Crews who patrol pipelines need a six-rotor inspection drone, 1,600 mm between opposite rotor axes, with a camera on a three-axis gimbal. They circle valve stations, and at times carry a gas sensor as well. Two people take the drone from a van and fly it from a rough verge. It meets dust and gusts, and can be caught by a shower.

The crews already own battery packs: six cells, 22.2 V, 20 Ah, 72 × 176 × 60 mm, 1.7 kg. Their sensors hang below the body on four M4 screws, 260 mm apart lengthwise and 90 mm across. A rotor stop must work even if the flight computer has failed, and nobody should have to stand close when the rotors start.

The maker is a small machine shop that builds 60 a year. It can't lay up or cut carbon laminate.

| Need | Target or limit |
|---|---|
| Payload | 4 kg |
| Hover with payload | 0.7 h |
| Take-off mass with payload | under 25 kg, the operating category's limit |
| Full thrust | at least 1.7 × take-off weight |
| Largest piece in the van | 850 × 700 × 600 mm |
| Camera pan | ±130° |
| Camera tilt | 25° up to 90° down |
| Camera roll | ±30° |
| Clear height under the camera | 90 mm |
| Touchdown with payload | 2 m/s |
| Stands without tipping | on a 15° slope |
| Weather | a passing shower |
| Works cost without packs | €12,000 |
| Tools for the whole product | €15,000 |

# The design

**What the packs and the 25 kg allow**

One pack holds 22.2 V × 20 Ah = 444 Wh. I budget 18.5 kg for the aircraft with its packs, so 22.5 kg with payload, and about 2,200 W in a loaded hover. That makes 1,540 Wh for 0.7 h. Four packs hold 1,776 Wh, so 87% is used. Two packs would save 3.4 kg, but they would last only about 0.45 h. Six would take the aircraft to 25.9 kg, over the limit. So it is four.

I wire them as two strings of two in series, at 44.4 V. A hover then draws 50 A. With all four in parallel it would draw 99 A, and the same leads to the arms would lose four times the heat. Each string has an 80 A fuse, so one string can still carry a hover.

**Rotors that nearly touch**

With six rotors on a 1,600 mm circle, neighbours stand 800 mm apart. I choose 737 mm (29 inch) propellers, which leave 63 mm between tips. Hover power goes roughly with one over diameter, so 600 mm propellers would need about 2,700 W and hover for 0.57 h.

Each rotor carries 22.5 × 9.81 / 6 = 37 N in a hover and 72 N at full thrust. I estimate 1.3 N m at 2,300 rpm for the hover, which scales to 2.5 N m at 3,200 rpm for full thrust. A flat outrunner rated at 1.6 N m, with a 2.4 N m peak, drives the propeller directly. At 100 rpm/V it gives 0.0955 N m/A, so the peak takes 25 A, under the arm's 30 A fuse. That peak gives about 37 × 2.4 / 1.3 = 68 N, a little short of the 72 N I size the frame for, and is for gusts only.

I buy the wound stator and the magnet ring, and turn the base and bell. Two 6801 bearings sit in the base's tower under a lip. Lift pulls their outer rings against that lip, so the adhesive doesn't carry it. Their static rating is around 1 kN, against 72 N.

**Getting 1,600 mm into a van**

Folding arms come to mind first. A side arm hinged 295 mm from the centre has its rotor 505 mm further out. Folded along the body, its pod would reach about 549 mm from the centre. With 366 mm at the other end, that makes 915 mm, which is too long. Folded down, it would hit the ground, because the arms lie only 382 mm up. So the arms come off.

Each arm ends in a spigot that enters a socket and is drawn home by an M40 × 1.5 collar. A side arm's thrust bends the joint by 72 N × 503 mm = 36 N m. The ring-shaped face, 38 by 28.8 mm, stays closed if the clamp force exceeds 36 N m / 7.5 mm = 4.8 kN. A greased collar at 30 N m would give about 5 kN, and friction can vary by more than that thin margin. So the collars go to 40 N m with a torque spanner, for 5 kN × 40 / 30 = 6.7 kN, and a set screw locks each. The torque matters, and the clamp force has to be measured before release. A plug inside joins power and signal. A key at one of four angles keeps an arm of the wrong length or rotation from going home.

The arm tubes are 7075, 35 × 1 mm. At the outer rib a side arm sees 72 N × 693 mm = 50 N m, or 57 MPa on a section modulus of 883 mm³, where 7075 yields at about 500 MPa. Strength isn't the issue. Stiffness is: the tip rises 7 mm at full thrust, where a 25 × 1 tube would rise 21 mm and tilt the rotor by 2.6°.

**A frame from sheet, a skin that carries nothing**

A load-bearing shell would want laminate, which this shop can't make. I use two laser-cut 7075 decks, 1.5 mm thick and 38 mm apart, with milled 6061 ribs between them. Each root tube is bonded and dowelled into two ribs. On a side arm the outer rib takes 72 × 750 / 53 = 1.0 kN. Between opposite arms, 54 N m becomes 1.4 kN of push and pull in the decks. A keel and four webs tie the decks together.

The skin is 1.6 mm ABS, vacuum-formed over simple tools. Injection moulds for a body 690 mm long would swallow the tool budget. Forming asks that each half draws off its tool, so the body is widest at the seam, level with the arms. The shell's stubs stand about 2 mm clear of the tubes, and a rubber boot closes each gap, so thrust doesn't reach the skin. The packs lie side by side on the upper deck under a gasketed lid.

Small shaped pieces are printed in PA12, which needs no tools at 60 a year. Tubes are sawn and drilled, round metal fittings are turned, and the pods, ribs and leg bridges are milled.

**Standing on a verge**

The centre of gravity lies about 390 mm up. Vertical struts from the same leg bridges would put the skids 160 mm apart, and the aircraft would tip at 12°. Splayed by 24°, they stand 440 mm apart and it tips at 29°.

A touchdown at 2 m/s brings 0.5 × 22.5 × 2² = 45 J. A strut, 18 × 2 in 7075, reaches 500 MPa with about 1.43 kN on its foot: 1,430 N × 124 mm / 363 mm³, plus 13 MPa from the push along it. A 16 × 1.5 skid would get there sooner, at about 1.0 kN a corner, if the load acts at the middle of a rubber sleeve. So the skids are of the struts' 18 × 2 tube, which on the same 113 mm overhang takes 500 MPa × 363 mm³ / 113 mm = 1.6 kN. That costs about 0.1 kg, and larger tees and sleeves. How the energy divides between sleeves, skids, struts and the printed tees that join them needs a drop test before release.

**The camera**

Geared servos would bring backlash into the picture, so all three axes have direct-drive motors of 0.1 N m with hollow shafts. For pan, I take 0.6 kg at a 70 mm radius, or 0.003 kg m². That gives 33 rad/s², and 120°/s is reached in 0.06 s. Roll and tilt move less. The camera is set back to balance the ball in tilt, and the pivot pin's steel head balances the tilt motor in roll. Four silicone balls keep rotor vibration out, and two of them have pins that catch the gimbal if a ball tears. The gimbal slides onto two hooks and is held by two screws.

**Wires and the stop**

Two power leads and a signal pair run inside each arm to the speed controller in its pod. The leads to the roll and tilt motors and the camera pass through the gimbal's hollow shafts. The arming button and a relay in the radio lie in series in the enable loop of both main switches. Opening either cuts every rotor without the flight computer. The switches latch off, and only the button sets them again. After that only the radio starts the rotors, from a distance.

**Assembly and service**

Roots, leg bridges and avionics go on the lower deck, then the upper deck, shells and legs. The power board comes out through an opening in the belly. Arms, gimbal, packs, lid and propellers go on last. Both shells unscrew.

**Check against the brief**

- Span: met, 1,600 mm.
- Payload: met, about 10 N at rest on each M4 screw at 260 × 90 mm. A landing at 1.43 kN a corner makes that 1,430 N × 4 / 22.5 = 254 N, and an M4 holds over 1 kN.
- Hover: 0.7 h is an estimate, to be tested. At 23.7 kg it would use about 94% of the packs. That leaves hardly any reserve, so the 1.2 kg over budget must come off the aircraft before release.
- Mass: 22.5 kg on budget. A piece-by-piece estimate comes nearer 23.7 kg, also under 25. To be weighed.
- Thrust: 6 × 68 N / 221 N = 1.85 on paper, or 1.75 at 23.7 kg. To be tested on a stand. If it falls below 1.7, the motors need more peak torque.
- Largest piece: met. The body without arms is about 750 × 595 × 515 mm. A side arm with its propeller on takes about 720 × 680 mm, with the blades turned to 65° from the tube.
- Camera: met. The controller keeps 5° inside the stops, which leaves ±150° pan, 30° up to 120° down, and ±40° roll.
- Clear height: met, 104 mm with the gimbal at its roll stop.
- Touchdown: to be tested. Little or no margin is expected, as the struts reach 500 MPa at 1.43 kN a corner. The four then store about 28 J of the 45 J. Unless a sum shows that skids and sleeves take the rest, the struts and skids need larger tubes, as the skids take only 1.6 kN.
- Slope: met, 29° sideways on the estimated centre of gravity.
- Stop and remote start: met by the wiring, to be proved on the first aircraft.
- Shower and dust: to be tested. The motors are open, and the belly cover has an air gap.
- Gusts: not shown. The buyer has to name a wind speed for the test flights.
- Cost and tools: not costed. Both need quotes before release. Formed shells, printed small pieces, stock tube and sheet, and bought motor parts serve them.

The price of removable arms is six collars to tighten with a torque spanner, and six set screws, at every set-up.

design.py (build123d, millimetres) builds the pieces and their assembly, and ends with product, the parts list, where each made piece names the folder of its shop programs. Its other words: bodies: what moves as one, the first standing still; joins: how the copies of a body hold; joints: a tree, each at 0 in the pose drawn; stops: copies that meet at the end of a range; cables: drawn only; order: each copy with the way it comes from, and how far; show: about six seconds of the product at work; carries: the load of its use; yearly: how many are made in a year; spec: the ratings, loads, sizes and flows of such a product; drives: what moves each axis; tools: tool points with their payload; balances: it walks, flies, swims or balances. Part 1 of 4:

FILE: design.py
"""Six-rotor inspection drone, 1,600 mm span, with a three-axis camera gimbal."""
import functools
import math

from build123d import *


# ---- Rotor pattern
SPAN, ARM_Z = 1600, 382
ARM_ANGLES = [30, 90, 150, 210, 270, 330]
BLADE_ANGLES = [121, 13, 63, 123, 9, 51]
ARMS, SLANTING, SIDEWAYS = range(6), [0, 2, 3, 5], [1, 4]
CLOCKWISE, ANTICLOCKWISE = [0, 2, 4], [1, 3, 5]
COLLAR_R = {k: 410 if k in SLANTING else 295 for k in ARMS}
STUB_R = {k: (130, 306) if k in SLANTING else (90, 200) for k in ARMS}
RIB_R = {k: (116, 170) if k in SLANTING else (50, 103) for k in ARMS}

TAIL, NOSE, BEAM, BELLY_Z, WALL = -305, 381, 125, 318, 1.6
PLAN = [(NOSE, 0), (380, 22), (373, 45), (353, 63), (310, 81), (255, 98), (190, 113), (110, 122), (20, BEAM), (-70, 123), (-150, 117), (-212, 106), (-258, 92), (-287, 73), (-301, 48), (-304.5, 23), (TAIL, 0)]
FLANK = [(310, 48), (BELLY_Z, 34), (326, 23.5), (340, 13), (360, 4.5), (374, 1), (ARM_Z, 0), (392, 1), (410, 4), (450, 11.5), (520, 25)]  # height, and how far the side stands in from the chine
END_LEAN = 1.5  # nose and tail stand in so many times further
ROOF = [  # x, crown z, shoulder y and z, ridge y and z
    (-330, 439, 60, 435, 36, 437), (-280, 456, 74, 449, 42, 454), (-200, 479, 94, 463, 50, 474), (-110, 500, 102, 474, 56, 494), (10, 513, 107, 478, 58, 506),
    (120, 504, 103, 473, 57, 497), (200, 486, 96, 460, 55, 480), (280, 457, 86, 436, 50, 452), (345, 431, 66, 416, 44, 427), (400, 406, 58, 396, 40, 403)]
BILGE_R, SHOULDER_R, SEAT_EDGE = 30, 3.5, 2.4
RIDGE_STEEP, SHOULDER_STEEP = 1.7, 0.45  # the hollow band's slope at its edges, against its mean
STUB_D, STUB_TAPER, STUB_BLEND = 42.5, 0.02, 22  # a stub stands 2 clear of its tube, which bends 0.5 there at full thrust
CUFF_L, CUFF_IN, CUFF_T, CUFF_LIP, CUFF_GRIP = 30, 6, 1, (6, 2), 1.8  # the stub's tip is a rubber boot, so that the shell takes no thrust
LAP, LAP_T, STRIPS = 10, 1.5, {"nose": (300, NOSE), "front": (52, 145), "rear": (-138, -52), "tail": (TAIL, -288)}  # strips behind the seam, from x to x
SEAM_SCREW_Z, SEAM_BOSS, TAPPING_PILOT = ARM_Z + 5.5, (7, 9), 2.3
SHELL_POSTS, SHELL_POST_L = [(x, y) for x in (126, -126) for y in (101, -101)], 35  # the upper shell is screwed down under the lid
SEAT_Z, SEAT_X, SEAT_R, LID_GAP = 439.1, (-175, 158), 15, 2
GASKET_W, GASKET_T, BOND = 5, 3, 0.15  # the lid squeezes its foam by a third
HATCH, HATCH_R = [(183, 84), (154, 96), (-165, 96), (-193, 85)], 9
LID_SCREWS = {"front": (176, 80), "rear": (-187, 78)}
POST_D, POST_FOOT, POST_PEG, POST_SINK = 10, 16, 5.5, 3
COVER, COVER_R, COVER_GAP = (112, 116), 8, 0.8  # the power board comes out through the belly, and its air by the gap

DECK_T, RIB_W, RIB_H, RIB_T, RIB_PITCH = 1.5, 50, 38, 8, 41
LOW_Z, TOP_Z = ARM_Z - RIB_H / 2 - DECK_T, ARM_Z + RIB_H / 2  # the decks' undersides
DECK = [(322, 38), (200, 80), (143, 110.5), (-143, 110.5), (-205, 88), (-264, 45)]
WELL, RIB_CLEAR, RIB_PIN = (104, 84), 4.3, (3, 10)  # a dowel through each rib sets the root tube's angle and reach
NOSE_WINDOWS = ((264, 22, 52, 24), (238, 27, 40, 26))  # windows: x, y, length, width
BAY_WINDOWS, TAIL_WINDOWS = ((41, 74, 22, 32), (60, 72, 38, 26)), ((-147, 0, 94, 26), (-147, 0, 114, 58))  # in the lower and the upper deck
KEEL_X, KEEL_L, KEEL_TABS = 204, 224, (-96, 0, 96)
WEB_X, WEB_Y, WEB_L, WEB_TABS, TAB_L = 76, 104, 90, (-26, 26), 14
HARD_POINTS, HARD_D, HARD_NECK, HARD_WASHER = [(x, y) for x in (130, -130) for y in (45, -45)], 12, 7, (12, 4.3, 1)  # the neck passes through the belly, so that the screw clamps metal
HARD_CORD, HARD_GAP = 2, 1.5  # an O-ring on the neck presses the belly onto the washer, however the sheet has thinned
HARD_L, TRIM_T, TRIM_LIP = LOW_Z - BELLY_Z, 0.8, 2.5
GROMMETS, GROMMET_D, GROMMET_BORE = [(-200, 48), (-200, -48), (38, 68)], 9, 6.5
GIMBAL_GROMMET, GIMBAL_GROMMET_D = (246, -14), 16  # the plugs pass the hole, and the grommet is split
BUTTON, BUTTON_D, BUTTON_L = (-222, 0), 8, 19

TUBE_D, TUBE_WALL, MOUTH = 35, 1, 7
PLUG_D, PLUG_L = 32.7, 52  # what is bonded into a tube
COLLAR_D, COLLAR_L, COLLAR_LIP, COLLAR_BORE, COLLAR_RELIEF = 45, 20, 3, 35.4, 40.4
THREAD_D, THREAD_P, THREAD_L = 40, 1.5, 11  # M40 x 1.5, greased: 40 N m draws the flange home with 6.7 kN, which keeps it shut at full thrust
FACE_S, FLANGE_D = 1.5, 38  # along the arm from the collar's middle
LOCK_S, LOCK_L, SPANNER_D, SPANNER_ANGLES = 4.75, 4, 4.1, (90, 270)  # holes for a 4 mm pin spanner, and a set screw that locks the collar on the knurled flange
ROOT_S, TUBE_S = FACE_S - THREAD_L, COLLAR_L / 2 - COLLAR_LIP
NOSE_D, NOSE_L, NOSE_PLAY, NOSE_BORE, CABLE_BORE = 28, 38, 0.06, 22, 24
SEAL_S, SEAL_D, SEAL_W = -12, 25.6, 2  # groove of an O-ring 25 x 1.5
KEY_W, KEY_L, KEY_R, KEY_S, KEY_PLAY = 4, 10, 12.3, -22, 0.06  # DIN 6885 key: it enters before the contacts, and a wrong arm stops on it 19.5 out, short of the thread
KEY_ANGLES = [0, 270, 0, 180, 90, 180]  # one for each length and hand of arm
INSERT_L, INSERT_FLANGE, INSERT_LUG = 14, 1.5, 2.5  # plug and receptacle sit on a flange, and a lug in line with the key clocks each
ROOT_PIN_S, ARM_PIN_S, PIN_ANGLES = -48, 27, (45, 135, 225, 315)
POD_D, POD_H, POD_WALL, POD_TOP, POD_PAD, POD_BLEND, POD_PIN = 89, 37, 2, 4, 49, 10, 12
POD_BOSS_R, POD_BOSS_D, POD_CORNER, POD_EYE, CAP_T = 39.5, 8, 6.5, 18.5, 1.5
LEAD_ANGLE, LEAD_SLANT, LEAD_Z, LEAD_HOLE = -68, 40, 4, 10
ESC, ESC_PITCH, ESC_EAR, MOTOR_SINK = (36, 54, 15), 64, 2.6, 9.2
ROOT_L = {k: COLLAR_R[k] + ROOT_S - RIB_R[k][0] + MOUTH for k in ARMS}
TUBE_L = {k: SPAN / 2 - POD_PAD - COLLAR_R[k] - TUBE_S for k in ARMS}

# ---- Motor, from the pod's top
MOTOR_D, BASE_D, BASE_T, SPOKES, SPOKE_W = 89, 88, 2.5, 8, 4
STATOR_D, STATOR_BORE, STATOR_Z, STACK, SLOTS, POLES = 81, 56, 7, 10, 36, 42
STATOR_STEP, TOWER_D, TOWER_H, WEB_H, MOTOR_PCD, NOTCH_W = 59, 27, 21.5, 9, 38, 13
RING_Z, RING_H, RING_BORE, MAGNET_T = 4.5, 16, 86, 2
BEARING, BEARING_TOP, LIP_D = (12, 21, 5), 20, 19  # 6801
RIM_Z, RIM_T, RIM_BORE, HUB_D, HUB_Z, HUB_TOP = RING_Z + RING_H, 3, 83, 42, 23, 29
SHAFT_SLIP, SHAFT_PRESS, SHAFT_HEAD, PILOT_D, PILOT_L, SHIM_D, RETAINER_T = 11.99, 12.04, (16, 2), 9.95, 6, 14.5, 3
SHAFT_END = 0.6  # the shaft stops short: its screw clamps inner rings, sleeve, shim and bell, and no ball
PROP_D, PROP_HUB, PROP_T, PROP_PCD, DISC_D, DISC_T, DISC_PCD = 737, 44, 11, 32, 40, 3, 26  # 29 x 9.5 inch
BLADE = [  # radius, chord, thickness, pitch angle, rise
    (4, 43, 10.6, 0, 0), (34, 35, 9.8, 6, 0), (62, 45, 8.5, 19, 0), (95, 65, 7.5, 21, -0.5), (130, 70, 6.5, 17, -0.5), (175, 66, 5.5, 12.5, 0),
    (225, 58, 4.5, 10, 0), (275, 48, 3.6, 8, 0), (320, 38, 2.8, 7, 0), (352, 30, 2.2, 6.5, 0), (PROP_D / 2, 22, 1.5, 6, 0)]

# ---- Landing gear, along a strut from the skid's axis
SKID_D, SKID_L, SKID_Y, SLEEVE_D, SLEEVE_X, SLEEVE_L = 18, 590, 220, 30, 140, 115
SKID_Z, KEEPERS, KEEPER_T, SLEEVE_NOTCH = SLEEVE_D / 2, (23, 46, 92), 3, 69
STRUT_D, STRUT_X, SPLAY, STRUT_S = 18, 70, 24, (12, 360)
STRUT_WALL, SKID_WALL = 2, 2
TEE_D, TEE_H, TEE_L, TEE_BOLT, TEE_SEATS, TEE_PLAY = 23, 46, 28, 33, 25, 0.4
FOOT_PLUG_L, WASHER = 32, (7, 3.2, 0.5)  # the plug keeps the tee's bolt from crushing the strut
SOCKET_D, SOCKET_S, SOCKET_BOLT, SOCKET_PLUG = 23, (305, 344, 370), 314, 22
SOCKET_SCREWS = (4, -4)  # two screws through its floor hold and clock each leg socket
BRIDGE_T, BRIDGE_H, BRIDGE_WAIST, BRIDGE_SPAN, BRIDGE_SCREWS = 28, 22, 14, 100, (-44, -14, 14, 44)
COMPASS_S, COMPASS = 190, (28, 14, 58)

# ---- Gimbal, from the ball's centre
BALL_AT, BALL_D, BALL_WALL, CHEEK_Y, PAN_X = (294, 0, 165), 108, 2, 47, -7
BEZEL_D, BEZEL_X, GLASS_D, GLASS_X, GLASS_T = 54, 50, 46, 46, 2
BALL_SCREWS = [(x, z) for x in (24, -24) for z in (35, -35)]
PEG_SLOT, PEG_SLOT_DEEP, BALL_CLEAR = (5.6, 5.2), 1.2, 2.7  # slots that point at the tilt axis centre the halves, however each has shrunk
CAMERA, CAMERA_X, CAMERA_SCREWS = (64, 44, 42), -5.5, [(25, 15), (-25, -15)]  # set back, so that the ball balances
DRIVE_D, DRIVE_L, DRIVE_BORE, STATOR_PCD, ROTOR_PCD, SEAT_T = 40, 16, 8, 28, 22, 3
PAN_Z, ROLL_X, TILT_Y = 91, -82, CHEEK_Y + 1  # the motors' stator faces
YOKE_W, YOKE_T, YOKE_R, YOKE_BAND = 22, 9.5, 70.8, 7.4
CHANNEL, CHANNEL_SLOT, HUB_EYE, LOOM_D = 4.6, 1.6, 14, 1.8  # the leads are pressed into their channel through a slot that faces the ball
RANGES = {"pan": (-155, 155), "roll": (-45, 45), "tilt": (-35, 125)}  # from stop to stop; the controller keeps 5 degrees inside
PAN_STOP_R, PAN_STOP_HEAD, ROLL_LUG, ROLL_NOTCH, TILT_STOP_R, TILT_PIN, TILT_GROOVE = 27, 5.5, 24, 4, 13, (3, 14), 3.6  # the roll lug is in degrees
CUP_D, CUP_L, CUP_RIB = 44, 12, 24
FORK_R, FORK_Y, FORK_H, FORK_CAP, FORK_ROOM = (57, 65.5), (51, 60), 24, 50, 42
PIVOT, PIVOT_SEAT, PIVOT_SLIP, LEAD_EYE = (6, 13, 5), 6, 5.98, 20  # 686
PIVOT_HEAD, PIVOT_BOSS, PIVOT_PCD = (37, 4.5), 6, 25  # the pin's steel head balances the tilt motor in the other cheek
BARB, BARB_Z, FINGER, PRY_NOTCH = 0.5, -6.5, (6, 1.1), (8, 1.2, 2.5)  # the fork's covers clip in, and a blade prises them out
DAMPERS, DAMPER = [(x, y) for x in (35, -35) for y in (36, -36)], (19, 16.5, 8.5)  # ball, gap, neck
DROP_PIN = (3.5, 11, 2)  # shank, heads and free travel of the pins that catch the gimbal if a ball tears
HOOKS, HANGERS, HANGER_D = [(20, 10), (20, -10)], [(-59, 28), (-59, -28)], 8  # the mount slides onto two hooks, and two screws behind the head hold it
HOOK_NECK, HOOK_HEAD, HOOK_PLAY, EAR_ROOT, EAR_W = 4, 1.5, 0.2, (-20, 18), 10
MOUNT_X, MOUNT_Z = BALL_AT[0] + PAN_X, BALL_AT[2] + PAN_Z
HANGER_Z = MOUNT_Z + 2 * DECK_T + DAMPER[1]
GIMBAL_BOX, GIMBAL_PLUG, VIDEO_PLUG_Z, PLUG_H = (50, 46, 13), (236, -38, 256), 277, 18

# ---- Electrics
PACK, PACK_X, PACK_Z, PAD, PAD_Y = (72, 176, 60), (-109.5, -36.5, 36.5, 109.5), TOP_Z + 6, (290, 15, 6), 63.5
STRAP_W, STRAP_T, STRAP_LAP = 20, 1.2, 50
EYE_Y, EYE, EYE_BAR, EYE_HEAD = 91.5, (30, 3, 52), 6, (36, 4)  # the straps' eyes stand above the hatch's rim
STOP_X, STOP, STOP_WALL, STOP_SCREWS = 149, (20, 20, 100), 3, [(12, 8), (12, 92)]  # an angle before and behind the packs; its screws lie flush under them
INLET_X, INLET_Y, INLET, INLET_PINS, INLET_SCREWS = 168, (-48, 48, -16, 16), (21, 10.5), 11, 30  # XT90, 21 apart for the fingers; plus is at the rear of the inner two and the front of the outer
FUSE_X, FUSE, BLADES, FUSE_PITCH, HOLDER, HOLDER_SCREWS = 200, (29.2, 8.9, 21.6), (8, 0.8, 12.7), 16.4, (33, 13, 14), 42  # MAXI blade fuse
SWITCH_X, SWITCH, SWITCH_SCREWS = 92, (56, 22, 16), 44
BOARD, BOARD_T, BOARD_R, STANDOFF_L, SPACER_L, BOARD_HOLES = (106, 110), 2, 4, 30, 10, [(x, y) for x in (44, -44) for y in (49, -49)]
BOARD_Z = LOW_Z - STANDOFF_L - BOARD_T
OUTLETS, OUTLET_PINS, OUTLET_H, SIGNAL_Y = [(32, 33), (0, 33), (-32, 33), (-32, -33), (0, -33), (32, -33)], 7.2, 24, 25  # XT60
FEED_X, FEED_Y, FEED_D, FEED_H = 43, 13, 4.5, 34  # XT90, plus inward
FEEDS = [(FEED_X, way * (FEED_Y + out * INLET_PINS / 2)) for out in (1, -1) for way in (-1, 1)]  # the pins, in the order of the pack sockets
PILOT_PORT, RADIO_PORT, BUTTON_PORT, GIMBAL_PORT = (-47, 0), (-48, -22), (-48, 22), (48, -33)
BUS_PORTS, SWITCH_PORTS = [(47, 33), (-16, SIGNAL_Y), (16, 33)], [(16, -SIGNAL_Y), (16, SIGNAL_Y)]
TRAY_X, TRAY, TRAY_DAMPERS, TRAY_DAMPER = -135, (94, 58), [(x, y) for x in (40, -40) for y in (22, -22)], (11, 8, 6)
TRAY_Z, AUTOPILOT = LOW_Z + DECK_T + TRAY_DAMPER[1], (64, 44, 17)
RADIO_X, RADIO, RADIO_SCREWS = -224, (56, 66, 22), (18, -18)
GNSS_X, GNSS_D, GNSS_H = (278, -238), 46, 13

# ---- Antennas, under the rear arms' roots
ANTENNA_R, ANTENNA_ARMS, ANTENNA_TIP, BRACKET_Z, KNUCKLE_Z, WHIP_L = 346, (3, 2), (0, 36), -30, -54, 168

CLEAR, M3_SINK = {2.5: 2.9, 3: 3.4, 4: 4.5}, 6.9
CORE, RUN_OUT, SEAT_GLUE = {2.5: 2.05, 3: 2.5, 4: 3.3}, 2, 0.03
BASE = (Align.CENTER, Align.CENTER, Align.MIN)
HANG = (Align.CENTER, Align.CENTER, Align.MAX)


# ---- Helpers
def polar(r, angle, z=0.0):
    return Vector(r * math.cos(math.radians(angle)), r * math.sin(math.radians(angle)), z)


def aim(at, way):
    """A place whose z points along way."""
    return Plane(Vector(at), z_dir=Vector(way)).location


def both_sides(half):
    return [*half, *((x, -y) for x, y in half[::-1])]


def half_section(points):
    """The section of a round piece, from (diameter, z) corners."""
    return Face(Wire.make_polygon([(d / 2, 0, z) for d, z in points]))


def drilled(d, depth):
    """A blind hole down from z = 0, with the drill's point."""
    return Solid.revolve(half_section([(0, 1), (d, 1), (d, -depth), (0, -depth - 0.3 * d)]), 360, Axis.Z)


def tapped(d, depth):
    return Solid.revolve(half_section([(0, 1), (d, 1), (d, -depth), (CORE[d], -depth), (CORE[d], -depth - RUN_OUT), (0, -depth - RUN_OUT - 0.3 * CORE[d])]), 360, Axis.Z)


def counterbored(d, head, reach=40):
    """A screw's hole below its seat at z = 0, and the head's way above it."""
    return Solid.revolve(half_section([(0, reach), (head, reach), (head, 0), (d, 0), (d, -SEAT_T - 0.5), (0, -SEAT_T - 0.5)]), 360, Axis.Z)


def round_piece(points):
    with BuildPart() as piece:
        revolve(half_section(points), Axis.Z)
    return piece.part


def plate(sketch, thickness=DECK_T):
    with BuildPart() as piece:
        extrude(sketch, thickness, dir=(0, 0, 1))
    return piece.part


def radial(d, z, angles):
    return [aim(polar(d / 2, a, z), polar(1, a)) for a in angles]


def circle_of(pcd, count, start=0, z=0):
    return [Pos(polar(pcd / 2, start + 360 * k / count, z)) for k in range(count)]


def sector(radii, middle, angle):
    """A part of a ring, so many degrees wide about the direction middle."""
    with BuildSketch() as sketch:
        with BuildLine():
            inner, outer = (CenterArc((0, 0), r, middle - angle / 2, angle) for r in radii)
            for end in (0, 1):
                Line(inner @ end, outer @ end)
        make_face()
    return sketch.sketch


def evenly(rows, count):
    """Rows at even steps along a smooth curve through the given ones."""
    steps = [math.dist(a[:2], b[:2]) for a, b in zip(rows, rows[1:])]
    rates = [[(v - u) / h for u, v in zip(a, b)] for a, b, h in zip(rows, rows[1:], steps)]
    slopes = [rates[0], *([(p * k + q * h) / (h + k) for p, q in zip(a, b)] for a, b, h, k in zip(rates, rates[1:], steps, steps[1:])), rates[-1]]
    out = []
    for i in range(count):
        s, k = i * sum(steps) / (count - 1), 0
        while k < len(steps) - 1 and s > steps[k]:
            s, k = s - steps[k], k + 1
        t, h = s / steps[k], steps[k]
        out.append([(1 + 2 * t) * (1 - t) ** 2 * a + t * (1 - t) ** 2 * h * p + t * t * (3 - 2 * t) * b + t * t * (t - 1) * h * q for a, b, p, q in zip(rows[k], rows[k + 1], slopes[k], slopes[k + 1])])
    return out


# ---- The body's skin; wall gives the same surface so far inside
def hull_sections(wall):
    half = evenly(PLAN, 27)
    ring, rows = half + [(x, -y) for x, y in half[-2:0:-1]], evenly(FLANK, 19)
    middle, reach, sections = (NOSE + TAIL) / 2, (NOSE - TAIL) / 2, []
    for k, (z, inset) in enumerate(rows):
        below, above = rows[max(k - 1, 0)], rows[min(k + 1, len(rows) - 1)]
        lean = math.atan2(above[1] - below[1], above[0] - below[0])
        points = [Vector(middle + (x - middle) * (1 - END_LEAN * inset / reach), y * (1 - inset / BEAM), z - wall * math.sin(lean)) for x, y in ring]
        points = [p + Vector(0, 0, 1).cross(points[(j + 1) % len(ring)] - points[j - 1]).normalized() * wall * math.cos(lean) for j, p in enumerate(points)]
        across = (points[1] - points[-1]) / 2  # square to the middle line at the nose
        sections.append(Wire([Edge.make_spline([*points, points[0]], [across, across], parameters=list(range(len(ring) + 1)), scale=False)]))
    return sections


def roof_sections(wall):
    rows, sections, edge, floor = evenly(ROOF, 21), [], BEAM + 15, BELLY_Z - 20
    for k, (x, crown, ys, zs, yr, zr) in enumerate(rows):
        a, b = rows[max(k - 1, 0)], rows[min(k + 1, len(rows) - 1)]
        fall = (zr - zs) / (ys - yr)
        run, low_run = ((b[1] - a[1]) / (b[0] - a[0]), (b[3] - a[3] + SHOULDER_STEEP * fall * (b[2] - a[2])) / (b[0] - a[0]))
        drop, low_drop = wall * math.hypot(1, run), wall * math.hypot(1, low_run, SHOULDER_STEEP * fall)
        band = [(yr - wall * math.tan(math.atan(RIDGE_STEEP * fall) / 2), zr - drop), (ys, zs - low_drop), (edge, zs - low_drop - SHOULDER_STEEP * fall * (edge - ys))]
        edges = [Edge.make_three_point_arc((x, -band[0][0], band[0][1]), (x, 0, crown - drop), (x, *band[0])), Edge.make_line((x, edge, floor), (x, -edge, floor))]
        for side in (1, -1):
            ways = [Vector(0, side, -steep * fall).normalized() for steep in (RIDGE_STEEP, SHOULDER_STEEP)]
            edges += [Edge.make_spline([Vector(x, side * y, z) for y, z in band], ways), Edge.make_line((x, side * edge, band[2][1]), (x, side * edge, floor))]
        sections.append(Wire(edges))
    return sections


@functools.cache
def hull(wall):
    sides = Solid.make_loft(hull_sections(wall))
    with BuildPart() as piece:
        add(sides)
        split(bisect_by=Plane.XY.offset(BELLY_Z + wall))
        fillet(piece.faces().filter_by(GeomType.PLANE).sort_by(Axis.Z)[0].edges(), BILGE_R - wall)
    return piece.part


@functools.cache
def roof(wall):
    return Solid.make_loft(roof_sections(wall))


def roofed(body, wall):
    """A solid cut down to the roof, with the shoulder rounded."""
    sky = Solid.make_box(NOSE - TAIL + 20, 2 * BEAM + 10, 160, Plane((TAIL - 10, -BEAM - 5, ARM_Z + 5))) - roof(wall)
    with BuildPart() as piece:
        add(body)
        add(sky, mode=Mode.SUBTRACT)
        flank = piece.faces().sort_by(SortBy.AREA)[-1]
        fillet([e for e in flank.edges() if e.bounding_box().min.Z > ARM_Z + TUBE_D / 2 + 7], max(SHOULDER_R - wall, 1))
    return piece.part


@functools.cache
def skin(wall):
    return roofed(hull(wall), wall)


def stub(k, wall, side, spare):
    """An arm's stub; with spare it runs on, to a point, past the trim line."""
    start, end = STUB_R[k]
    d = STUB_D - 2 * wall
    tip = [(d - 2 * spare * STUB_TAPER, end + spare), (0, end + 2 * spare)] if spare else [(d, end), (0, end)]
    cone = Solid.revolve(half_section([(0, start), (d + 2 * STUB_TAPER * (end - start), start), *tip]), 360, Axis.Z)
    return (ARM[k] * Rot(0, 90, 0) * Rot(0, 0, 90 - 90 * side)) * cone


@functools.cache
def lid_room(lift):
    """What lies above the lid's seat, raised by lift."""
    shift, rise = lift * math.tan(math.radians(22.5)), 100
    with BuildPart() as piece:
        with BuildSketch(Plane.XZ) as side:
            Polygon((SEAT_X[0] + shift, SEAT_Z + lift), (SEAT_X[1] - shift, SEAT_Z + lift), (SEAT_X[1] - shift + rise, SEAT_Z + lift + rise), (SEAT_X[0] + shift - rise, SEAT_Z + lift + rise), align=None)
            fillet(side.vertices().group_by(Axis.Y)[0], SEAT_R - lift)
        extrude(amount=BEAM + 10, both=True)
    return piece.part


def hull_with_stubs(wall, side, spare):
    body, stubs = hull(wall), [stub(k, wall, side, spare) for k in ARMS]
    with BuildPart() as piece:
        add(body)
        add(stubs)
        fillet([e for e in piece.edges().filter_by(GeomType.BSPLINE) if abs(e.center().Z - ARM_Z) < STUB_D and e.length < 10 * STUB_D and abs(e.center().Y) > STUB_D], STUB_BLEND + wall)
    return piece.part


@functools.cache
def shell_half(wall, side, spare=0):
    """The solid body with its arm stubs above (1) or below (-1) the chine, less the lid's room."""
    body, room = hull_with_stubs(wall, side, spare), lid_room(-wall)
    body = roofed(body, wall) if side > 0 else body
    with BuildPart() as piece:
        add(body)
        with Locations((0, 0, ARM_Z + side * BOND / 2)):
            Box(SPAN, SPAN, 300, align=BASE if side > 0 else HANG, mode=Mode.INTERSECT)
        if side > 0:
            add(room, mode=Mode.SUBTRACT)
            seat = [f for f in piece.faces() if f.geom_type in (GeomType.PLANE, GeomType.CYLINDER) and f.center().Z > SEAT_Z - 5]
            fillet([e for f in seat for e in f.edges() if e.geom_type != GeomType.LINE], SEAT_EDGE - wall)
    return piece.part


def hatch():
    with BuildSketch() as sketch:
        Polygon(*both_sides(HATCH), align=None)
        fillet(sketch.vertices(), HATCH_R)
    return sketch.sketch


@functools.cache
def lid_screw(end, side):
    """Where a lid screw meets the lid's outside, and its axis."""
    x, y = LID_SCREWS[end]
    at, normal = max(roof(0).find_intersection_points(Axis((x, y, ARM_Z), (0, 0, 1))), key=lambda hit: hit[0].Z)
    normal = normal if normal.Z > 0 else -normal
    return Vector(at.X, side * at.Y, at.Z), Vector(normal.X, side * normal.Y, normal.Z)


@functools.cache
def seam_screw(end):
    """Where the screw at the nose or the tail meets the shell's outside."""
    way = 1 if end == "nose" else -1
    at, normal = max(hull(0).find_intersection_points(Axis((0, 0, SEAM_SCREW_Z), (way, 0, 0))), key=lambda hit: way * hit[0].X)
    return aim((at.X, 0, at.Z), (way * abs(normal.X), 0, abs(normal.Z)))


def post_place(end, side):
    at, normal = lid_screw(end, side)
    foot = at - normal * (WALL + POST_SINK)
    return Pos(foot.X, foot.Y, TOP_Z + DECK_T) * Rot(0, 0, math.degrees(math.atan2(normal.Y, normal.X)))


# ---- Places
ARM = [Rot(0, 0, a) * Pos(0, 0, ARM_Z) for a in ARM_ANGLES]
POD = [ARM[k] * Pos(SPAN / 2, 0, 0) for k in ARMS]
MOTOR = [POD[k] * Pos(0, 0, POD_H / 2) for k in ARMS]
ROTOR = [MOTOR[k] * Rot(0, 0, BLADE_ANGLES[k] - ARM_ANGLES[k]) for k in ARMS]
SIDE = [Rot(0, 0, turn) * Pos(0, -SKID_Y, SKID_Z) for turn in (0, 180)]
LEG = [side * Pos(x, 0, 0) * Rot(-SPLAY, 0, 0) for side in SIDE for x in (STRUT_X, -STRUT_X)]
SKID_END = [side * Rot(0, way, 0) for side in SIDE for way in (90, -90)]
BALL, MOUNT, FLIP = Pos(BALL_AT), Pos(MOUNT_X, 0, MOUNT_Z), Rot(180, 0, 0)
DRIVE = [MOUNT * FLIP, BALL * Pos(ROLL_X, 0, 0) * Rot(0, 90, 0), BALL * Pos(0, TILT_Y, 0) * Rot(90, 0, 0)]  # pan, roll, tilt
ROTOR_TURN = [0, 180, 0]
CORNERS = [(end, side) for end in LID_SCREWS for side in (1, -1)]
ANTENNA = [ARM[k] * Pos(ANTENNA_R, 0, 0) for k in ANTENNA_ARMS]
INLETS = [Pos(INLET_X, y, TOP_Z) for y in INLET_Y]
HOLDERS = [Pos(FUSE_X, (INLET_Y[j] + INLET_Y[j + 2]) / 2, TOP_Z) * Rot(0, 0, 90) for j in (0, 1)]
SWITCHES = [Pos(SWITCH_X, way * FEED_Y, TOP_Z) for way in (-1, 1)]
LINKS = [(Vector(INLET_X + INLET_PINS / 2, y), Vector(FUSE_X, HOLDERS[j % 2].position.Y + way * FUSE_PITCH / 2))  # outer socket's plus, fuse, inner socket's minus
         for j, (y, way) in enumerate(zip(INLET_Y, (-1, 1, 1, -1)))]
STOPS = [Rot(0, 0, turn) * Plane((STOP_X, -STOP[2] / 2, TOP_Z + DECK_T), x_dir=(-1, 0, 0), z_dir=(0, 1, 0)).location for turn in (0, 180)]
STOP_HOLES = [aim((x, STOP_WALL, z), (0, 1, 0)) for x, z in STOP_SCREWS]
EYES = [(x, way * EYE_Y) for x in PACK_X for way in (1, -1)]
PIVOT_AT, PAN_STOP = Pos(0, -TILT_Y - PIVOT_BOSS, 0) * Rot(-90, 0, 0), (0, -PAN_STOP_R)
RADIO_HOLES = [(RADIO_X, y) for y in RADIO_SCREWS]
PANEL_SCREWS = [place * p for places, pitch in ((INLETS, INLET_SCREWS), (HOLDERS, HOLDER_SCREWS), (SWITCHES, SWITCH_SCREWS)) for place in places for p in circle_of(pitch, 2, z=DECK_T)]
RIB_SCREWS = [(ARM[k] * Pos(r, y, 0)).position for k in ARMS for r in RIB_R[k] for y in (RIB_PITCH / 2, -RIB_PITCH / 2)]
BRIDGE_HOLES = [(x, y) for x in (STRUT_X, -STRUT_X) for y in BRIDGE_SCREWS]
WEBS = [(x, y) for x in (WEB_X, -WEB_X) for y in (WEB_Y, -WEB_Y)]


def along(k, r):
    """On arm k at radius r, with z outward and x downward."""
    return ARM[k] * Pos(r, 0, 0) * Rot(0, 90, 0)


def coupling(k):
    return along(k, COLLAR_R[k])


def keyed(k):
    """Arm k's coupling, turned so that the key lies on -x."""
    return coupling(k) * Rot(0, 0, KEY_ANGLES[k])


def rib_place(k, r):
    return along(k, r) * Rot(0, 0, 90)


def stator_seats(j):
    return [DRIVE[j] * p * FLIP for p in circle_of(STATOR_PCD, 3)]


def rotor_seats(j):
    return [DRIVE[j] * Rot(0, 0, ROTOR_TURN[j]) * p for p in circle_of(ROTOR_PCD, 3, z=DRIVE_L + SEAT_T)]


# ---- Body pieces
def belly_holes():
    """Place and diameter of each hole in the belly."""
    upright = [(HARD_POINTS, HARD_NECK + 0.5), (GROMMETS + RADIO_HOLES, GROMMET_D), ([GIMBAL_GROMMET], GIMBAL_GROMMET_D), ([BUTTON], BUTTON_D + 0.2),
               ([(MOUNT_X + x, y) for x, y in HOOKS + HANGERS], HANGER_D + 1)]
    return [(Pos(x, y, BELLY_Z - 2), d) for spots, d in upright for x, y in spots] + [(leg * Pos(0, 0, SOCKET_BOLT + 10), SOCKET_D + 1) for leg in LEG]


def belly_opening():
    with BuildSketch() as sketch:
        RectangleRounded(*(size + 2 * COVER_GAP for size in COVER), COVER_R + COVER_GAP)
    return sketch.sketch


def cover_sketch():
    with BuildSketch() as sketch:
        RectangleRounded(*COVER, COVER_R)
        with Locations(*BOARD_HOLES):
            Circle(CLEAR[3] / 2, mode=Mode.SUBTRACT)
    return sketch.sketch


def make_belly_cover():
    return plate(cover_sketch())


def make_lower_shell():
    outside, inside, opening = shell_half(0, -1), shell_half(WALL, -1, spare=2), Pos(0, 0, BELLY_Z - 2) * belly_opening()
    with BuildPart() as piece:
        add(outside)
        add(inside, mode=Mode.SUBTRACT)
        add([place * Solid.make_cylinder(d / 2, 24) for place, d in belly_holes()], mode=Mode.SUBTRACT)
        extrude(opening, 6, dir=(0, 0, 1), mode=Mode.SUBTRACT)
    return piece.part


def shell_screws():
    return [Pos(x, y, SEAT_Z) for x, y in SHELL_POSTS] + [seam_screw(end) for end in ("nose", "tail")]


def make_upper_shell():
    outside, inside, opening, screws = shell_half(0, 1), shell_half(WALL, 1, spare=2), Pos(0, 0, SEAT_Z - 5) * hatch(), shell_screws()
    with BuildPart() as piece:
        add(outside)
        add(inside, mode=Mode.SUBTRACT)
        extrude(opening, 60, dir=(0, 0, 1), mode=Mode.SUBTRACT)
        with Locations(*screws):
            Cylinder(CLEAR[3] / 2, 8, mode=Mode.SUBTRACT)
    return piece.part


def seam_band(name, y, z):
    """A length of the band behind the seam, from y to the left side and from the lower edge up to z."""
    outside, inside = (Solid.make_loft(hull_sections(WALL + BOND + t)) for t in (0, LAP_T))
    start, end = STRIPS[name]
    with BuildPart() as piece:
        with Locations((start, y, ARM_Z - LAP)):
            Box(end - start, BEAM - y, z - ARM_Z + LAP, align=Align.MIN)
        add(outside, mode=Mode.INTERSECT)
        add(inside, mode=Mode.SUBTRACT)
    return piece.part


def side_strip(name):  # the same above and below the seam, so that it fits either side
    half = seam_band(name, 0, ARM_Z)
    with BuildPart() as piece:
        add(half)
        mirror(about=Plane.XY.offset(ARM_Z))
    return piece.part


def end_strip(name):
    band, seat = seam_band(name, -BEAM, ARM_Z + LAP), seam_screw(name) * Pos(0, 0, -WALL - BOND - LAP_T / 2)
    with BuildPart() as piece:
        add(band)
        with Locations(seat):
            Cylinder(SEAM_BOSS[0] / 2, SEAM_BOSS[1], align=HANG)
            Cylinder(TAPPING_PILOT / 2, 2 * SEAM_BOSS[1], mode=Mode.SUBTRACT)
    return piece.part


def make_nose_strip():
    return end_strip("nose")


def make_tail_strip():
    return end_strip("tail")


def make_front_strip():
    return side_strip("front")


def make_rear_strip():
    return side_strip("rear")


CUFF_SPIGOT, CUFF_BORE, CUFF_NECK = STUB_D - 2 * WALL, TUBE_D - CUFF_GRIP, CUFF_L - CUFF_LIP[0]  # the lip is stretched by 5% onto the tube
CUFF_INSIDE = [(CUFF_SPIGOT - 2 * CUFF_T, -CUFF_IN), (CUFF_SPIGOT - 2 * CUFF_T, 0), (TUBE_D + CUFF_T, CUFF_NECK - 2), (CUFF_BORE, CUFF_NECK), (CUFF_BORE, CUFF_L)]
CUFF_OUTSIDE = [(CUFF_BORE + 2 * CUFF_LIP[1], CUFF_L), (STUB_D, 0), (CUFF_SPIGOT, 0), (CUFF_SPIGOT, -CUFF_IN)]


def make_stub_boot():
    return round_piece([*CUFF_INSIDE, *CUFF_OUTSIDE])


def dome(wall, lift):
    return skin(wall) & lid_room(lift)


def make_lid():
    outside, inside = dome(0, LID_GAP), dome(WALL, 0)
    holes = [aim(*lid_screw(*corner)) * Solid.make_cylinder(CLEAR[3] / 2, 8, Plane((0, 0, -4))) for corner in CORNERS]
    with BuildPart() as piece:
        add(outside)
        add(inside, mode=Mode.SUBTRACT)
        add(holes, mode=Mode.SUBTRACT)
    return piece.part


def make_lid_gasket():
    outside, inside, above = dome(0.3, 0), dome(GASKET_W, -1), lid_room(GASKET_T)
    with BuildPart() as piece:
        add(outside)
        add(above, mode=Mode.SUBTRACT)
        add(inside, mode=Mode.SUBTRACT)
    return piece.part


def post_top(end):
    """The plane of a lid post's top, in the post."""
    at, normal = lid_screw(end, 1)
    return post_place(end, 1).inverse() * aim(at - normal * (WALL + 0.15), normal)


def make_lid_post(end):
    top = post_top(end)
    with BuildPart() as piece:
        revolve(half_section([(0, 0), (POST_FOOT, 0), (POST_FOOT, 3), (POST_D, 28), (POST_D, 80), (0, 80)]), Axis.Z)
        split(bisect_by=Plane(top), keep=Keep.BOTTOM)
        with Locations((POST_PEG, 0, 0)):
            Cylinder(1.4, DECK_T, align=HANG)
        Cylinder(TAPPING_PILOT / 2, 11, align=BASE, mode=Mode.SUBTRACT)
        with Locations(top):
            Cylinder(2, 4, align=HANG, mode=Mode.SUBTRACT)
            Cylinder(1.6, 6, align=HANG, mode=Mode.SUBTRACT)
    return piece.part


def make_front_post():
    return make_lid_post("front")


def make_rear_post():
    return make_lid_post("rear")


# ---- Frame pieces
def deck_sketch(upper):
    posts, nose, bay, tail = [post_place(*corner) for corner in CORNERS], NOSE_WINDOWS[upper], BAY_WINDOWS[upper], TAIL_WINDOWS[upper]
    holes = [([(p.X, p.Y) for p in RIB_SCREWS], RIB_CLEAR)]
    if upper:
        holes += [([tuple(p.position)[:2] for p in posts], 3.2), ([tuple((p * Pos(POST_PEG, 0)).position)[:2] for p in posts], 3),
                  ([tuple(p.position)[:2] for p in PANEL_SCREWS + [stop * hole for stop in STOPS for hole in STOP_HOLES]] + SHELL_POSTS, CLEAR[3])]
    else:
        holes += [(BRIDGE_HOLES + HARD_POINTS, CLEAR[4]), (BOARD_HOLES + [(MOUNT_X + x, y) for x, y in HOOKS + HANGERS] + RADIO_HOLES, CLEAR[3]),
                  ([(TRAY_X + x, y) for x, y in TRAY_DAMPERS], TRAY_DAMPER[2]), (GROMMETS[:2], GROMMET_D)]
    with BuildSketch() as sketch:
        Polygon(*both_sides(DECK), align=None)
        fillet(sketch.vertices(), 10)
        RectangleRounded(*WELL, 8, mode=Mode.SUBTRACT)
        with GridLocations(2 * bay[0], 2 * bay[1], 2, 2):
            RectangleRounded(*bay[2:], 6, mode=Mode.SUBTRACT)
        with Locations(*[(nose[0], way * nose[1]) for way in (1, -1)]):
            RectangleRounded(*nose[2:], 8, mode=Mode.SUBTRACT)
        with Locations(tail[:2]):
            RectangleRounded(*tail[2:], 8, mode=Mode.SUBTRACT)
        with Locations(*[(KEEL_X + x, 0) for x in KEEL_TABS], *[(x + tab, y) for x, y in WEBS for tab in WEB_TABS]):
            Rectangle(TAB_L + 0.6, DECK_T + 0.3, mode=Mode.SUBTRACT)
        if upper:
            with Locations(*EYES):
                Rectangle(EYE[0] + 0.3, EYE[1] + 0.3, mode=Mode.SUBTRACT)
            for places, size in ((INLETS, INLET), (HOLDERS, HOLDER[1::-1])):
                with Locations(*[tuple(p.position)[:2] for p in places]):
                    RectangleRounded(size[0] + 0.6, size[1] + 0.6, 1, mode=Mode.SUBTRACT)
        for spots, d in holes:
            with Locations(*spots):
                Circle(d / 2, mode=Mode.SUBTRACT)
    return sketch.sketch


def make_lower_deck():
    return plate(deck_sketch(False))


def make_upper_deck():
    return plate(deck_sketch(True))


def web_sketch(length, tabs, windows):
    with BuildSketch() as sketch:
        Rectangle(length, RIB_H)
        with Locations(*[(x, 0) for x in tabs]):
            Rectangle(TAB_L, RIB_H + 2 * DECK_T - 0.2)
        with GridLocations(length / windows, 0, windows, 1):
            Circle(RIB_H / 2 - 8, mode=Mode.SUBTRACT)
    return sketch.sketch


def keel_sketch():
    return web_sketch(KEEL_L, KEEL_TABS, 7)


def side_web_sketch():
    return web_sketch(WEB_L, WEB_TABS, 3)


def make_keel():
    return plate(keel_sketch())


def make_side_web():
    return plate(side_web_sketch())


RIB_TAPS = [aim((x * RIB_PITCH / 2, y * RIB_H / 2, 0), (0, y, 0)) for x in (1, -1) for y in (1, -1)]
RIB_BORE, RIB_CHAMFER, M4_DEPTH, M3_DEPTH = TUBE_D + 0.1, 0.4, 10, 8
RIB_PIN_AT = aim((RIB_W / 2, 0, 0), (1, 0, 0))


def rib_sketch():
    with BuildSketch() as sketch:
        RectangleRounded(RIB_W, RIB_H, 1.5)
    return sketch.sketch


def make_arm_rib():
    outline = rib_sketch()
    with BuildPart() as piece:
        extrude(outline, RIB_T / 2, both=True)
        Hole(RIB_BORE / 2)
        chamfer([e for e in piece.edges().filter_by(GeomType.CIRCLE) if e.radius > TUBE_D / 2], RIB_CHAMFER)
        with Locations(*RIB_TAPS):
            add(tapped(4, M4_DEPTH), mode=Mode.SUBTRACT)
        with Locations(RIB_PIN_AT):
            Cylinder((RIB_PIN[0] + SEAT_GLUE) / 2, RIB_PIN[1], align=HANG, mode=Mode.SUBTRACT)
    return piece.part


HANGER_L = LOW_Z - HANGER_Z
HARD_OUTLINE = [(HARD_NECK - 0.6, 0), (HARD_NECK, 0.3), (HARD_NECK, WALL + HARD_GAP), (HARD_D, WALL + HARD_GAP), (HARD_D, HARD_L - 0.5), (HARD_D - 1, HARD_L)]
HANGER_OUTLINE = [(HANGER_D - 1, 0), (HANGER_D, 0.5), (HANGER_D, HANGER_L - 0.5), (HANGER_D - 1, HANGER_L)]
HOOK_END = -DECK_T - HOOK_HEAD
HOOK_OUTLINE = [(HANGER_D - 1, HOOK_END), (HANGER_D, HOOK_END + 0.5), (HANGER_D, -DECK_T), (HOOK_NECK, -DECK_T), (HOOK_NECK, HOOK_PLAY), (HANGER_D, HOOK_PLAY), *HANGER_OUTLINE[2:]]


def pillar(outline, thread, depth):
    length = outline[-1][1]
    with BuildPart() as piece:
        revolve(half_section([(0, 0), *outline, (0, length)]), Axis.Z)
        with Locations(Pos(0, 0, length), FLIP):
            add(tapped(thread, depth), mode=Mode.SUBTRACT)
    return piece.part


def make_hard_point():
    return pillar(HARD_OUTLINE, 4, M4_DEPTH)


def make_hanger():
    return pillar(HANGER_OUTLINE, 3, M3_DEPTH)


def make_hook():
    with BuildPart() as piece:
        revolve(half_section([(0, HOOK_END), *HOOK_OUTLINE, (0, HANGER_L)]), Axis.Z)
        with Locations((0, 0, HANGER_L)):
            add(tapped(3, M3_DEPTH), mode=Mode.SUBTRACT)
    return piece.part


def make_pack_stop():
    with BuildPart() as piece:
        with BuildSketch():
            Rectangle(STOP[0], STOP_WALL, align=Align.MIN)
            Rectangle(STOP_WALL, STOP[1], align=Align.MIN)
        extrude(amount=STOP[2])
        with Locations(*STOP_HOLES):
            CounterSinkHole(CLEAR[3] / 2, M3_SINK / 2, STOP_WALL, 90)
    return piece.part


def eye_sketch():
    """A strap eye is pushed up through the upper deck, and its head bears under it."""
    with BuildSketch() as sketch:
        Rectangle(EYE[0], EYE[2], align=(Align.CENTER, Align.MIN))
        fillet(sketch.vertices().group_by(Axis.Y)[-1], 3)
        RectangleRounded(*EYE_HEAD, 1, align=(Align.CENTER, Align.MAX))
        with Locations((0, EYE[2] - EYE_BAR)):
            RectangleRounded(STRAP_W + 3, 4, 1.5, align=(Align.CENTER, Align.MAX), mode=Mode.SUBTRACT)
    return sketch.sketch


def make_strap_eye():
    return plate(eye_sketch(), EYE[1])


def tray_sketch():
    with BuildSketch() as sketch:
        RectangleRounded(*TRAY, 7)
        with Locations(*TRAY_DAMPERS):
            Circle(TRAY_DAMPER[2] / 2, mode=Mode.SUBTRACT)
        RectangleRounded(AUTOPILOT[0] - 24, AUTOPILOT[1] - 24, 5, mode=Mode.SUBTRACT)
    return sketch.sketch


def make_avionics_tray():
    return plate(tray_sketch())


def pad_sketch():
    with BuildSketch() as sketch:
        RectangleRounded(*PAD[:2], 4)
    return sketch.sketch


def make_battery_pad():
    return plate(pad_sketch(), PAD[2])


def link_sketch():
    pitch = math.dist(*LINKS[0])
    with BuildSketch() as sketch:
        SlotCenterToCenter(pitch, 10)
        with GridLocations(pitch, 0, 2, 1):
            Circle(2.65, mode=Mode.SUBTRACT)
    return sketch.sketch


def make_series_link():
    return plate(link_sketch())


def make_power_board():
    with BuildPart() as piece:
        with BuildSketch():
            RectangleRounded(*BOARD, BOARD_R)
            with Locations(*BOARD_HOLES):
                Circle(1.6, mode=Mode.SUBTRACT)
            with Locations(*FEEDS, *[(x + way * OUTLET_PINS / 2, y) for x, y in OUTLETS for way in (1, -1)]):
                Circle(FEED_D / 2, mode=Mode.SUBTRACT)
        extrude(amount=BOARD_T)
    return piece.part


# ---- Arm pieces
def tube(d, wall, length, holes=()):
    """Holes are a place and a diameter each."""
    with BuildPart() as piece:
        with BuildSketch():
            Circle(d / 2)
            Circle(d / 2 - wall, mode=Mode.SUBTRACT)
        extrude(amount=length)
        for place, size in holes:
            with Locations(place):
                Cylinder(size / 2, 2 * wall + 2, mode=Mode.SUBTRACT)
    return piece.part


def screw_holes(places):
    return [(place, 3.2) for place in places]


def root_holes(k):
    """Four screws at the socket, and a dowel at each rib, where the tube's wall isn't bent by the thrust."""
    dowels = [(place, RIB_PIN[0] + SEAT_GLUE) for r in RIB_R[k] for place in radial(TUBE_D, r - RIB_R[k][0] + MOUTH, [90])]
    return screw_holes(radial(TUBE_D, ROOT_L[k] + ROOT_PIN_S - ROOT_S, PIN_ANGLES)) + dowels


def arm_holes(k):
    return screw_holes(radial(TUBE_D, ARM_PIN_S - TUBE_S, PIN_ANGLES) + radial(TUBE_D, TUBE_L[k] - POD_PIN, (0, 180)))


def make_long_root():
    return tube(TUBE_D, TUBE_WALL, ROOT_L[0], root_holes(0))


def make_short_root():
    return tube(TUBE_D, TUBE_WALL, ROOT_L[1], root_holes(1))


def make_short_arm():
    return tube(TUBE_D, TUBE_WALL, TUBE_L[0], arm_holes(0))


def make_long_arm():
    return tube(TUBE_D, TUBE_WALL, TUBE_L[1], arm_holes(1))


SOCKET_END, SOCKET_FLOOR, NOSE_S, SPIGOT_END = ROOT_S - PLUG_L, FACE_S - NOSE_L - 2 * INSERT_FLANGE, FACE_S - NOSE_L, TUBE_S + PLUG_L
SOCKET_TAIL = [(PLUG_D - 1.6, SOCKET_END), (PLUG_D, SOCKET_END + 0.8), (PLUG_D, ROOT_S), (THREAD_D - 2, ROOT_S), (THREAD_D, ROOT_S + 1)]
SOCKET_HEAD = [(THREAD_D - 2, FACE_S), (THREAD_D, FACE_S - 1)]
SOCKET_BORE = [(NOSE_D + 0.8, FACE_S), (NOSE_D, FACE_S - 1.1), (NOSE_D, SOCKET_FLOOR), (CABLE_BORE, SOCKET_FLOOR)]
SPIGOT_NOSE = [(NOSE_D - 1.6, NOSE_S), (NOSE_D - NOSE_PLAY, NOSE_S + 1.5), (NOSE_D - NOSE_PLAY, FACE_S), (FLANGE_D, FACE_S)]
SPIGOT_TAIL = [(PLUG_D - 1.6, SPIGOT_END), (PLUG_D, SPIGOT_END - 0.8), (PLUG_D, TUBE_S), (FLANGE_D - 0.6, TUBE_S), (FLANGE_D, TUBE_S - 0.8)]
SPIGOT_BORE = [(CABLE_BORE + 2, SPIGOT_END), (CABLE_BORE + 1, SPIGOT_END - 0.5), (CABLE_BORE + 1, TUBE_S + 3), (NOSE_BORE, TUBE_S + 1)]
COLLAR_OUTSIDE = [(COLLAR_D - 2.4, -COLLAR_L / 2), (COLLAR_D, 1.2 - COLLAR_L / 2), (COLLAR_D, COLLAR_L / 2 - 2.5), (COLLAR_D - 5, COLLAR_L / 2)]
KEY_ENDS, KEYWAY_R = [KEY_S + way * (KEY_L - KEY_W) / 2 for way in (-1, 1)], KEY_R - 0.1
SOCKET_SLOTS = [(KEY_ENDS, KEY_W + SEAT_GLUE, NOSE_D / 2 - 1), ((SOCKET_FLOOR - INSERT_LUG, SOCKET_FLOOR), KEY_W + KEY_PLAY, CABLE_BORE / 2 - 1)]  # centres of the ends, width, floor

SPIGOT_SLOTS = [((NOSE_S - KEY_W, KEY_ENDS[1] + 1), KEY_W + KEY_PLAY, KEYWAY_R), ((NOSE_S - KEY_W, NOSE_S + INSERT_LUG), KEY_W + KEY_PLAY, NOSE_BORE / 2 - 1)]
LOCK_AT, SPANNER_HOLES = radial(COLLAR_D, LOCK_S, [0])[0], radial(COLLAR_D, LOCK_S, SPANNER_ANGLES)


def pin_holes(z, angles=PIN_ANGLES):
    return radial(PLUG_D, z, angles)


def key_slot(ends, width, floor, depth=10):
    """A round-ended slot along z, open toward -x."""
    with BuildPart() as piece:
        with BuildSketch(Plane((-floor, 0, sum(ends) / 2), x_dir=(0, 0, 1), z_dir=(-1, 0, 0))):
            SlotCenterToCenter(ends[1] - ends[0], width)
        extrude(amount=depth)
    return piece.part


def make_arm_key():
    return key_slot(KEY_ENDS, KEY_W, KEY_R, KEY_W)


def make_socket():
    slots = [key_slot(*slot) for slot in SOCKET_SLOTS]
    with BuildPart() as piece:
        revolve(half_section([*SOCKET_TAIL, *SOCKET_HEAD[::-1], *SOCKET_BORE, (CABLE_BORE, SOCKET_END)]), Axis.Z)
        with Locations(*pin_holes(ROOT_PIN_S)):
            Cylinder(1.5, 10, mode=Mode.SUBTRACT)
        add(slots, mode=Mode.SUBTRACT)
    return piece.part


def make_spigot():
    slots = [key_slot(*slot) for slot in SPIGOT_SLOTS]
    with BuildPart() as piece:
        revolve(half_section([*SPIGOT_NOSE, *SPIGOT_TAIL[::-1], *SPIGOT_BORE, (NOSE_BORE, NOSE_S)]), Axis.Z)
        revolve(half_section([(d, SEAL_S + way * SEAL_W / 2) for d, way in ((SEAL_D, 1), (FLANGE_D, 1), (FLANGE_D, -1), (SEAL_D, -1))]), Axis.Z, mode=Mode.SUBTRACT)
        with Locations(*pin_holes(ARM_PIN_S)):
            Cylinder(1.5, 10, mode=Mode.SUBTRACT)
        for slot in slots:
            add(slot, mode=Mode.SUBTRACT)
    return piece.part


def make_collar():
    with BuildPart() as piece:
        revolve(half_section([*COLLAR_OUTSIDE, (COLLAR_BORE, COLLAR_L / 2), (COLLAR_BORE, TUBE_S), (COLLAR_RELIEF, TUBE_S), (COLLAR_RELIEF, FACE_S + 1), (THREAD_D, FACE_S + 1),
                              (THREAD_D, 0.3 - COLLAR_L / 2), (THREAD_D + 0.6, -COLLAR_L / 2)]), Axis.Z)
        with Locations(*SPANNER_HOLES):
            Hole(SPANNER_D / 2, 5)
        with Locations(LOCK_AT):
            Hole(1.5, 5)
    return piece.part


def pod_outline():
    with BuildSketch() as sketch:
        Circle(POD_D / 2)
        Rectangle(POD_PAD, POD_H, align=(Align.MAX, Align.CENTER))
        fillet([v for v in sketch.vertices() if -POD_PAD + 1 < v.X < 0], POD_BLEND)
    return sketch.sketch


def pod_room():
    with BuildSketch() as sketch:
        Circle(POD_D / 2 - POD_WALL)
        with PolarLocations(POD_BOSS_R, 3):
            Circle(POD_BOSS_D / 2 + 0.5, mode=Mode.SUBTRACT)
        offset(amount=-POD_CORNER)
        offset(amount=POD_CORNER)
    return sketch.sketch


POD_SPIGOT = Pos(-POD_PAD, 0, 0) * Rot(0, -90, 0)
POD_PINS = [aim((-POD_PAD - POD_PIN, 0, way * PLUG_D / 2), (0, 0, way)) for way in (1, -1)]
CEILING = POD_H / 2 - POD_TOP
LEAD = Plane(polar((POD_D - POD_WALL) / 2, LEAD_ANGLE, LEAD_Z), x_dir=polar(1, LEAD_ANGLE + LEAD_SLANT + 90), z_dir=polar(1, LEAD_ANGLE + LEAD_SLANT)).location


def make_pod():
    outline, room = pod_outline(), Pos(0, 0, CEILING) * pod_room()
    with BuildPart() as piece:
        extrude(outline, POD_H / 2, both=True)
        add(POD_SPIGOT * Solid.revolve(half_section([(0, 0), (PLUG_D, 0), (PLUG_D, PLUG_L - 0.8), (PLUG_D - 1.6, PLUG_L), (0, PLUG_L)]), 360, Axis.Z))
        extrude(room, POD_H, dir=(0, 0, -1), mode=Mode.SUBTRACT)
        with Locations(POD_SPIGOT * Pos(0, 0, -12)):
            Cylinder(CABLE_BORE / 2, PLUG_L + 13, align=BASE, mode=Mode.SUBTRACT)
        Hole(POD_EYE / 2)
        with Locations(*[p * FLIP for p in circle_of(MOTOR_PCD, 4, 45, CEILING)]):
            CounterSinkHole(CLEAR[4] / 2, MOTOR_SINK / 2, POD_TOP + 1, 90)
        with GridLocations(0, ESC_PITCH, 1, 2):
            Hole(1.5)
        with Locations(*[p * FLIP for p in circle_of(2 * POD_BOSS_R, 3, z=-POD_H / 2)]):
            add(tapped(3, M3_DEPTH), mode=Mode.SUBTRACT)
        with Locations(*POD_PINS):
            Cylinder(1.5, 10, mode=Mode.SUBTRACT)
        with Locations(LEAD):
            Cylinder(LEAD_HOLE / 2, 16, mode=Mode.SUBTRACT)
    return piece.part


def make_lead_bush():
    return round_piece([(LEAD_HOLE - 2.2, -7), (LEAD_HOLE - 0.7, -7), (LEAD_HOLE + 0.3, -6), (LEAD_HOLE + 0.3, 5), (LEAD_HOLE - 2.2, 5)])


def make_pod_cap():
    with BuildPart() as piece:
        Cylinder(POD_D / 2, CAP_T, align=HANG)
        chamfer(piece.edges().sort_by(Axis.Z)[0], 0.6)
        with BuildSketch():
            Circle(POD_D / 2 - POD_WALL - 0.3)
            Circle(POD_D / 2 - POD_WALL - 1.8, mode=Mode.SUBTRACT)
            with PolarLocations(POD_BOSS_R, 3):
                Rectangle(20, 26, mode=Mode.SUBTRACT)
        extrude(amount=2.5)
        with PolarLocations(POD_BOSS_R, 3):
            Hole(CLEAR[3] / 2)
        Hole(1.5)  # drain
    return piece.part


# ---- Motor pieces
BASE_OUTSIDE = [(STATOR_BORE - 1.1, STATOR_Z + STACK), (STATOR_BORE - 0.1, STATOR_Z + STACK - 0.5), (STATOR_BORE - 0.1, STATOR_Z), (STATOR_STEP, STATOR_Z), (STATOR_STEP, BASE_T), (BASE_D, BASE_T)]
BASE_TOWER = [(TOWER_D - 1, TOWER_H), (TOWER_D, TOWER_H - 0.5), (TOWER_D, STATOR_Z + STACK)]
BASE_BORE = [(BEARING[1] + 0.8, 0), (BEARING[1] + SEAT_GLUE, 0.4), (BEARING[1] + SEAT_GLUE, BEARING_TOP), (LIP_D, BEARING_TOP)]
BASE_ROOM, NOTCH_R = STATOR_BORE - 4, STATOR_STEP / 2 + 0.5
BELL_TOP = [(HUB_D - 1, HUB_TOP), (HUB_D, HUB_TOP - 0.5), (HUB_D, HUB_TOP - 2), (RIM_BORE - 3, RIM_Z + RIM_T + 0.5), (MOTOR_D - 2, RIM_Z + RIM_T), (MOTOR_D, RIM_Z + RIM_T - 1)]
BELL_SPIGOT = [(RING_BORE - 0.9, RIM_Z - 2), (RING_BORE - 0.1, RIM_Z - 1.6), (RING_BORE - 0.1, RIM_Z), (MOTOR_D, RIM_Z)]
BELL_INSIDE = [(RIM_BORE, RIM_Z - 2), (RIM_BORE, RIM_Z + 0.5), (HUB_D, HUB_Z), (BEARING[0], HUB_Z)]
HEAD_Z = HUB_TOP - SHAFT_HEAD[1]
BELL_RECESS = [(SHAFT_HEAD[0] + 0.6, HUB_TOP), (SHAFT_HEAD[0] + 0.6, HEAD_Z), (BEARING[0] + 0.8, HEAD_Z), (BEARING[0], HEAD_Z - 0.4)]
SHAFT = [(BEARING[0] - 1, SHAFT_END), (SHAFT_SLIP, SHAFT_END + 0.5), (SHAFT_SLIP, HUB_Z), (SHAFT_PRESS, HUB_Z + 0.5), (SHAFT_PRESS, HEAD_Z), (SHAFT_HEAD[0], HEAD_Z)]
SHAFT_PILOT = [(PILOT_D - 1, HUB_TOP + PILOT_L), (PILOT_D, HUB_TOP + PILOT_L - 0.5), (PILOT_D, HUB_TOP - 0.2), (SHAFT_HEAD[0], HUB_TOP - 0.2)]


def base_window():
    with BuildSketch() as sketch:
        with BuildLine():
            way = CenterArc((0, 0), (TOWER_D + BASE_ROOM) / 4, -12, 24)
        SlotArc(way, 10)
    return sketch.sketch


def base_notch():
    with BuildSketch() as sketch:
        with Locations((NOTCH_R, 0)):
            RectangleRounded(20, NOTCH_W, 3.5, align=(Align.MIN, Align.CENTER))
    return sketch.sketch


def make_motor_base():
    window, notch = base_window(), base_notch()
    with BuildPart() as piece:
        revolve(half_section([*BASE_TOWER, (TOWER_D, WEB_H), (BASE_ROOM, WEB_H), (BASE_ROOM, STATOR_Z + STACK), *BASE_OUTSIDE, (BASE_D, 0), *BASE_BORE, (LIP_D, TOWER_H)]), Axis.Z)
        with BuildSketch():
            with PolarLocations(0, 4):
                add(window)
            add(notch)
        extrude(amount=WEB_H, mode=Mode.SUBTRACT)
        with PolarLocations(MOTOR_PCD / 2, 4, 45):
            Hole(2)
    return piece.part


def bell_window():
    """The opening between the spoke on x and the next."""
    with BuildSketch() as sketch:
        Circle(RIM_BORE / 2 - 0.5)
        Circle(HUB_D / 2 + 1, mode=Mode.SUBTRACT)
        half = 180 / SPOKES
        tip = polar(SPOKE_W / 2 / math.sin(math.radians(half)), half)
        Polygon(tip, tip + polar(MOTOR_D, 0), tip + polar(MOTOR_D, 2 * half), align=None, mode=Mode.INTERSECT)
        fillet(sketch.vertices(), 3.2)
    return sketch.sketch


def make_bell():
    window = bell_window()
    with BuildPart() as piece:
        revolve(half_section([*BELL_TOP, *BELL_SPIGOT[::-1], *BELL_INSIDE, *BELL_RECESS[::-1]]), Axis.Z)
        with BuildSketch():
            with PolarLocations(0, SPOKES):
                add(window)
        extrude(amount=HUB_TOP, mode=Mode.SUBTRACT)
        with PolarLocations(PROP_PCD / 2, 4, 45):
            Hole(1.5)
    return piece.part


def make_shaft():
    with BuildPart() as piece:
        revolve(half_section([(0, SHAFT_END), *SHAFT, *SHAFT_PILOT[::-1], (0, HUB_TOP + PILOT_L)]), Axis.Z)
        with Locations(Pos(0, 0, SHAFT_END) * FLIP):
            add(tapped(4, M4_DEPTH), mode=Mode.SUBTRACT)
    return piece.part


SPACER, SHIM, RETAINER = (BEARING[1] - 0.1, LIP_D, BEARING_TOP - 2 * BEARING[2]), (SHIM_D, BEARING[0] + 0.1, HUB_Z - BEARING_TOP), (SHIM_D, CLEAR[4], RETAINER_T)
SHAFT_SLEEVE, DISC_EYE, DISC_CHAMFER = (*SHIM[:2], SPACER[2]), 5, 1
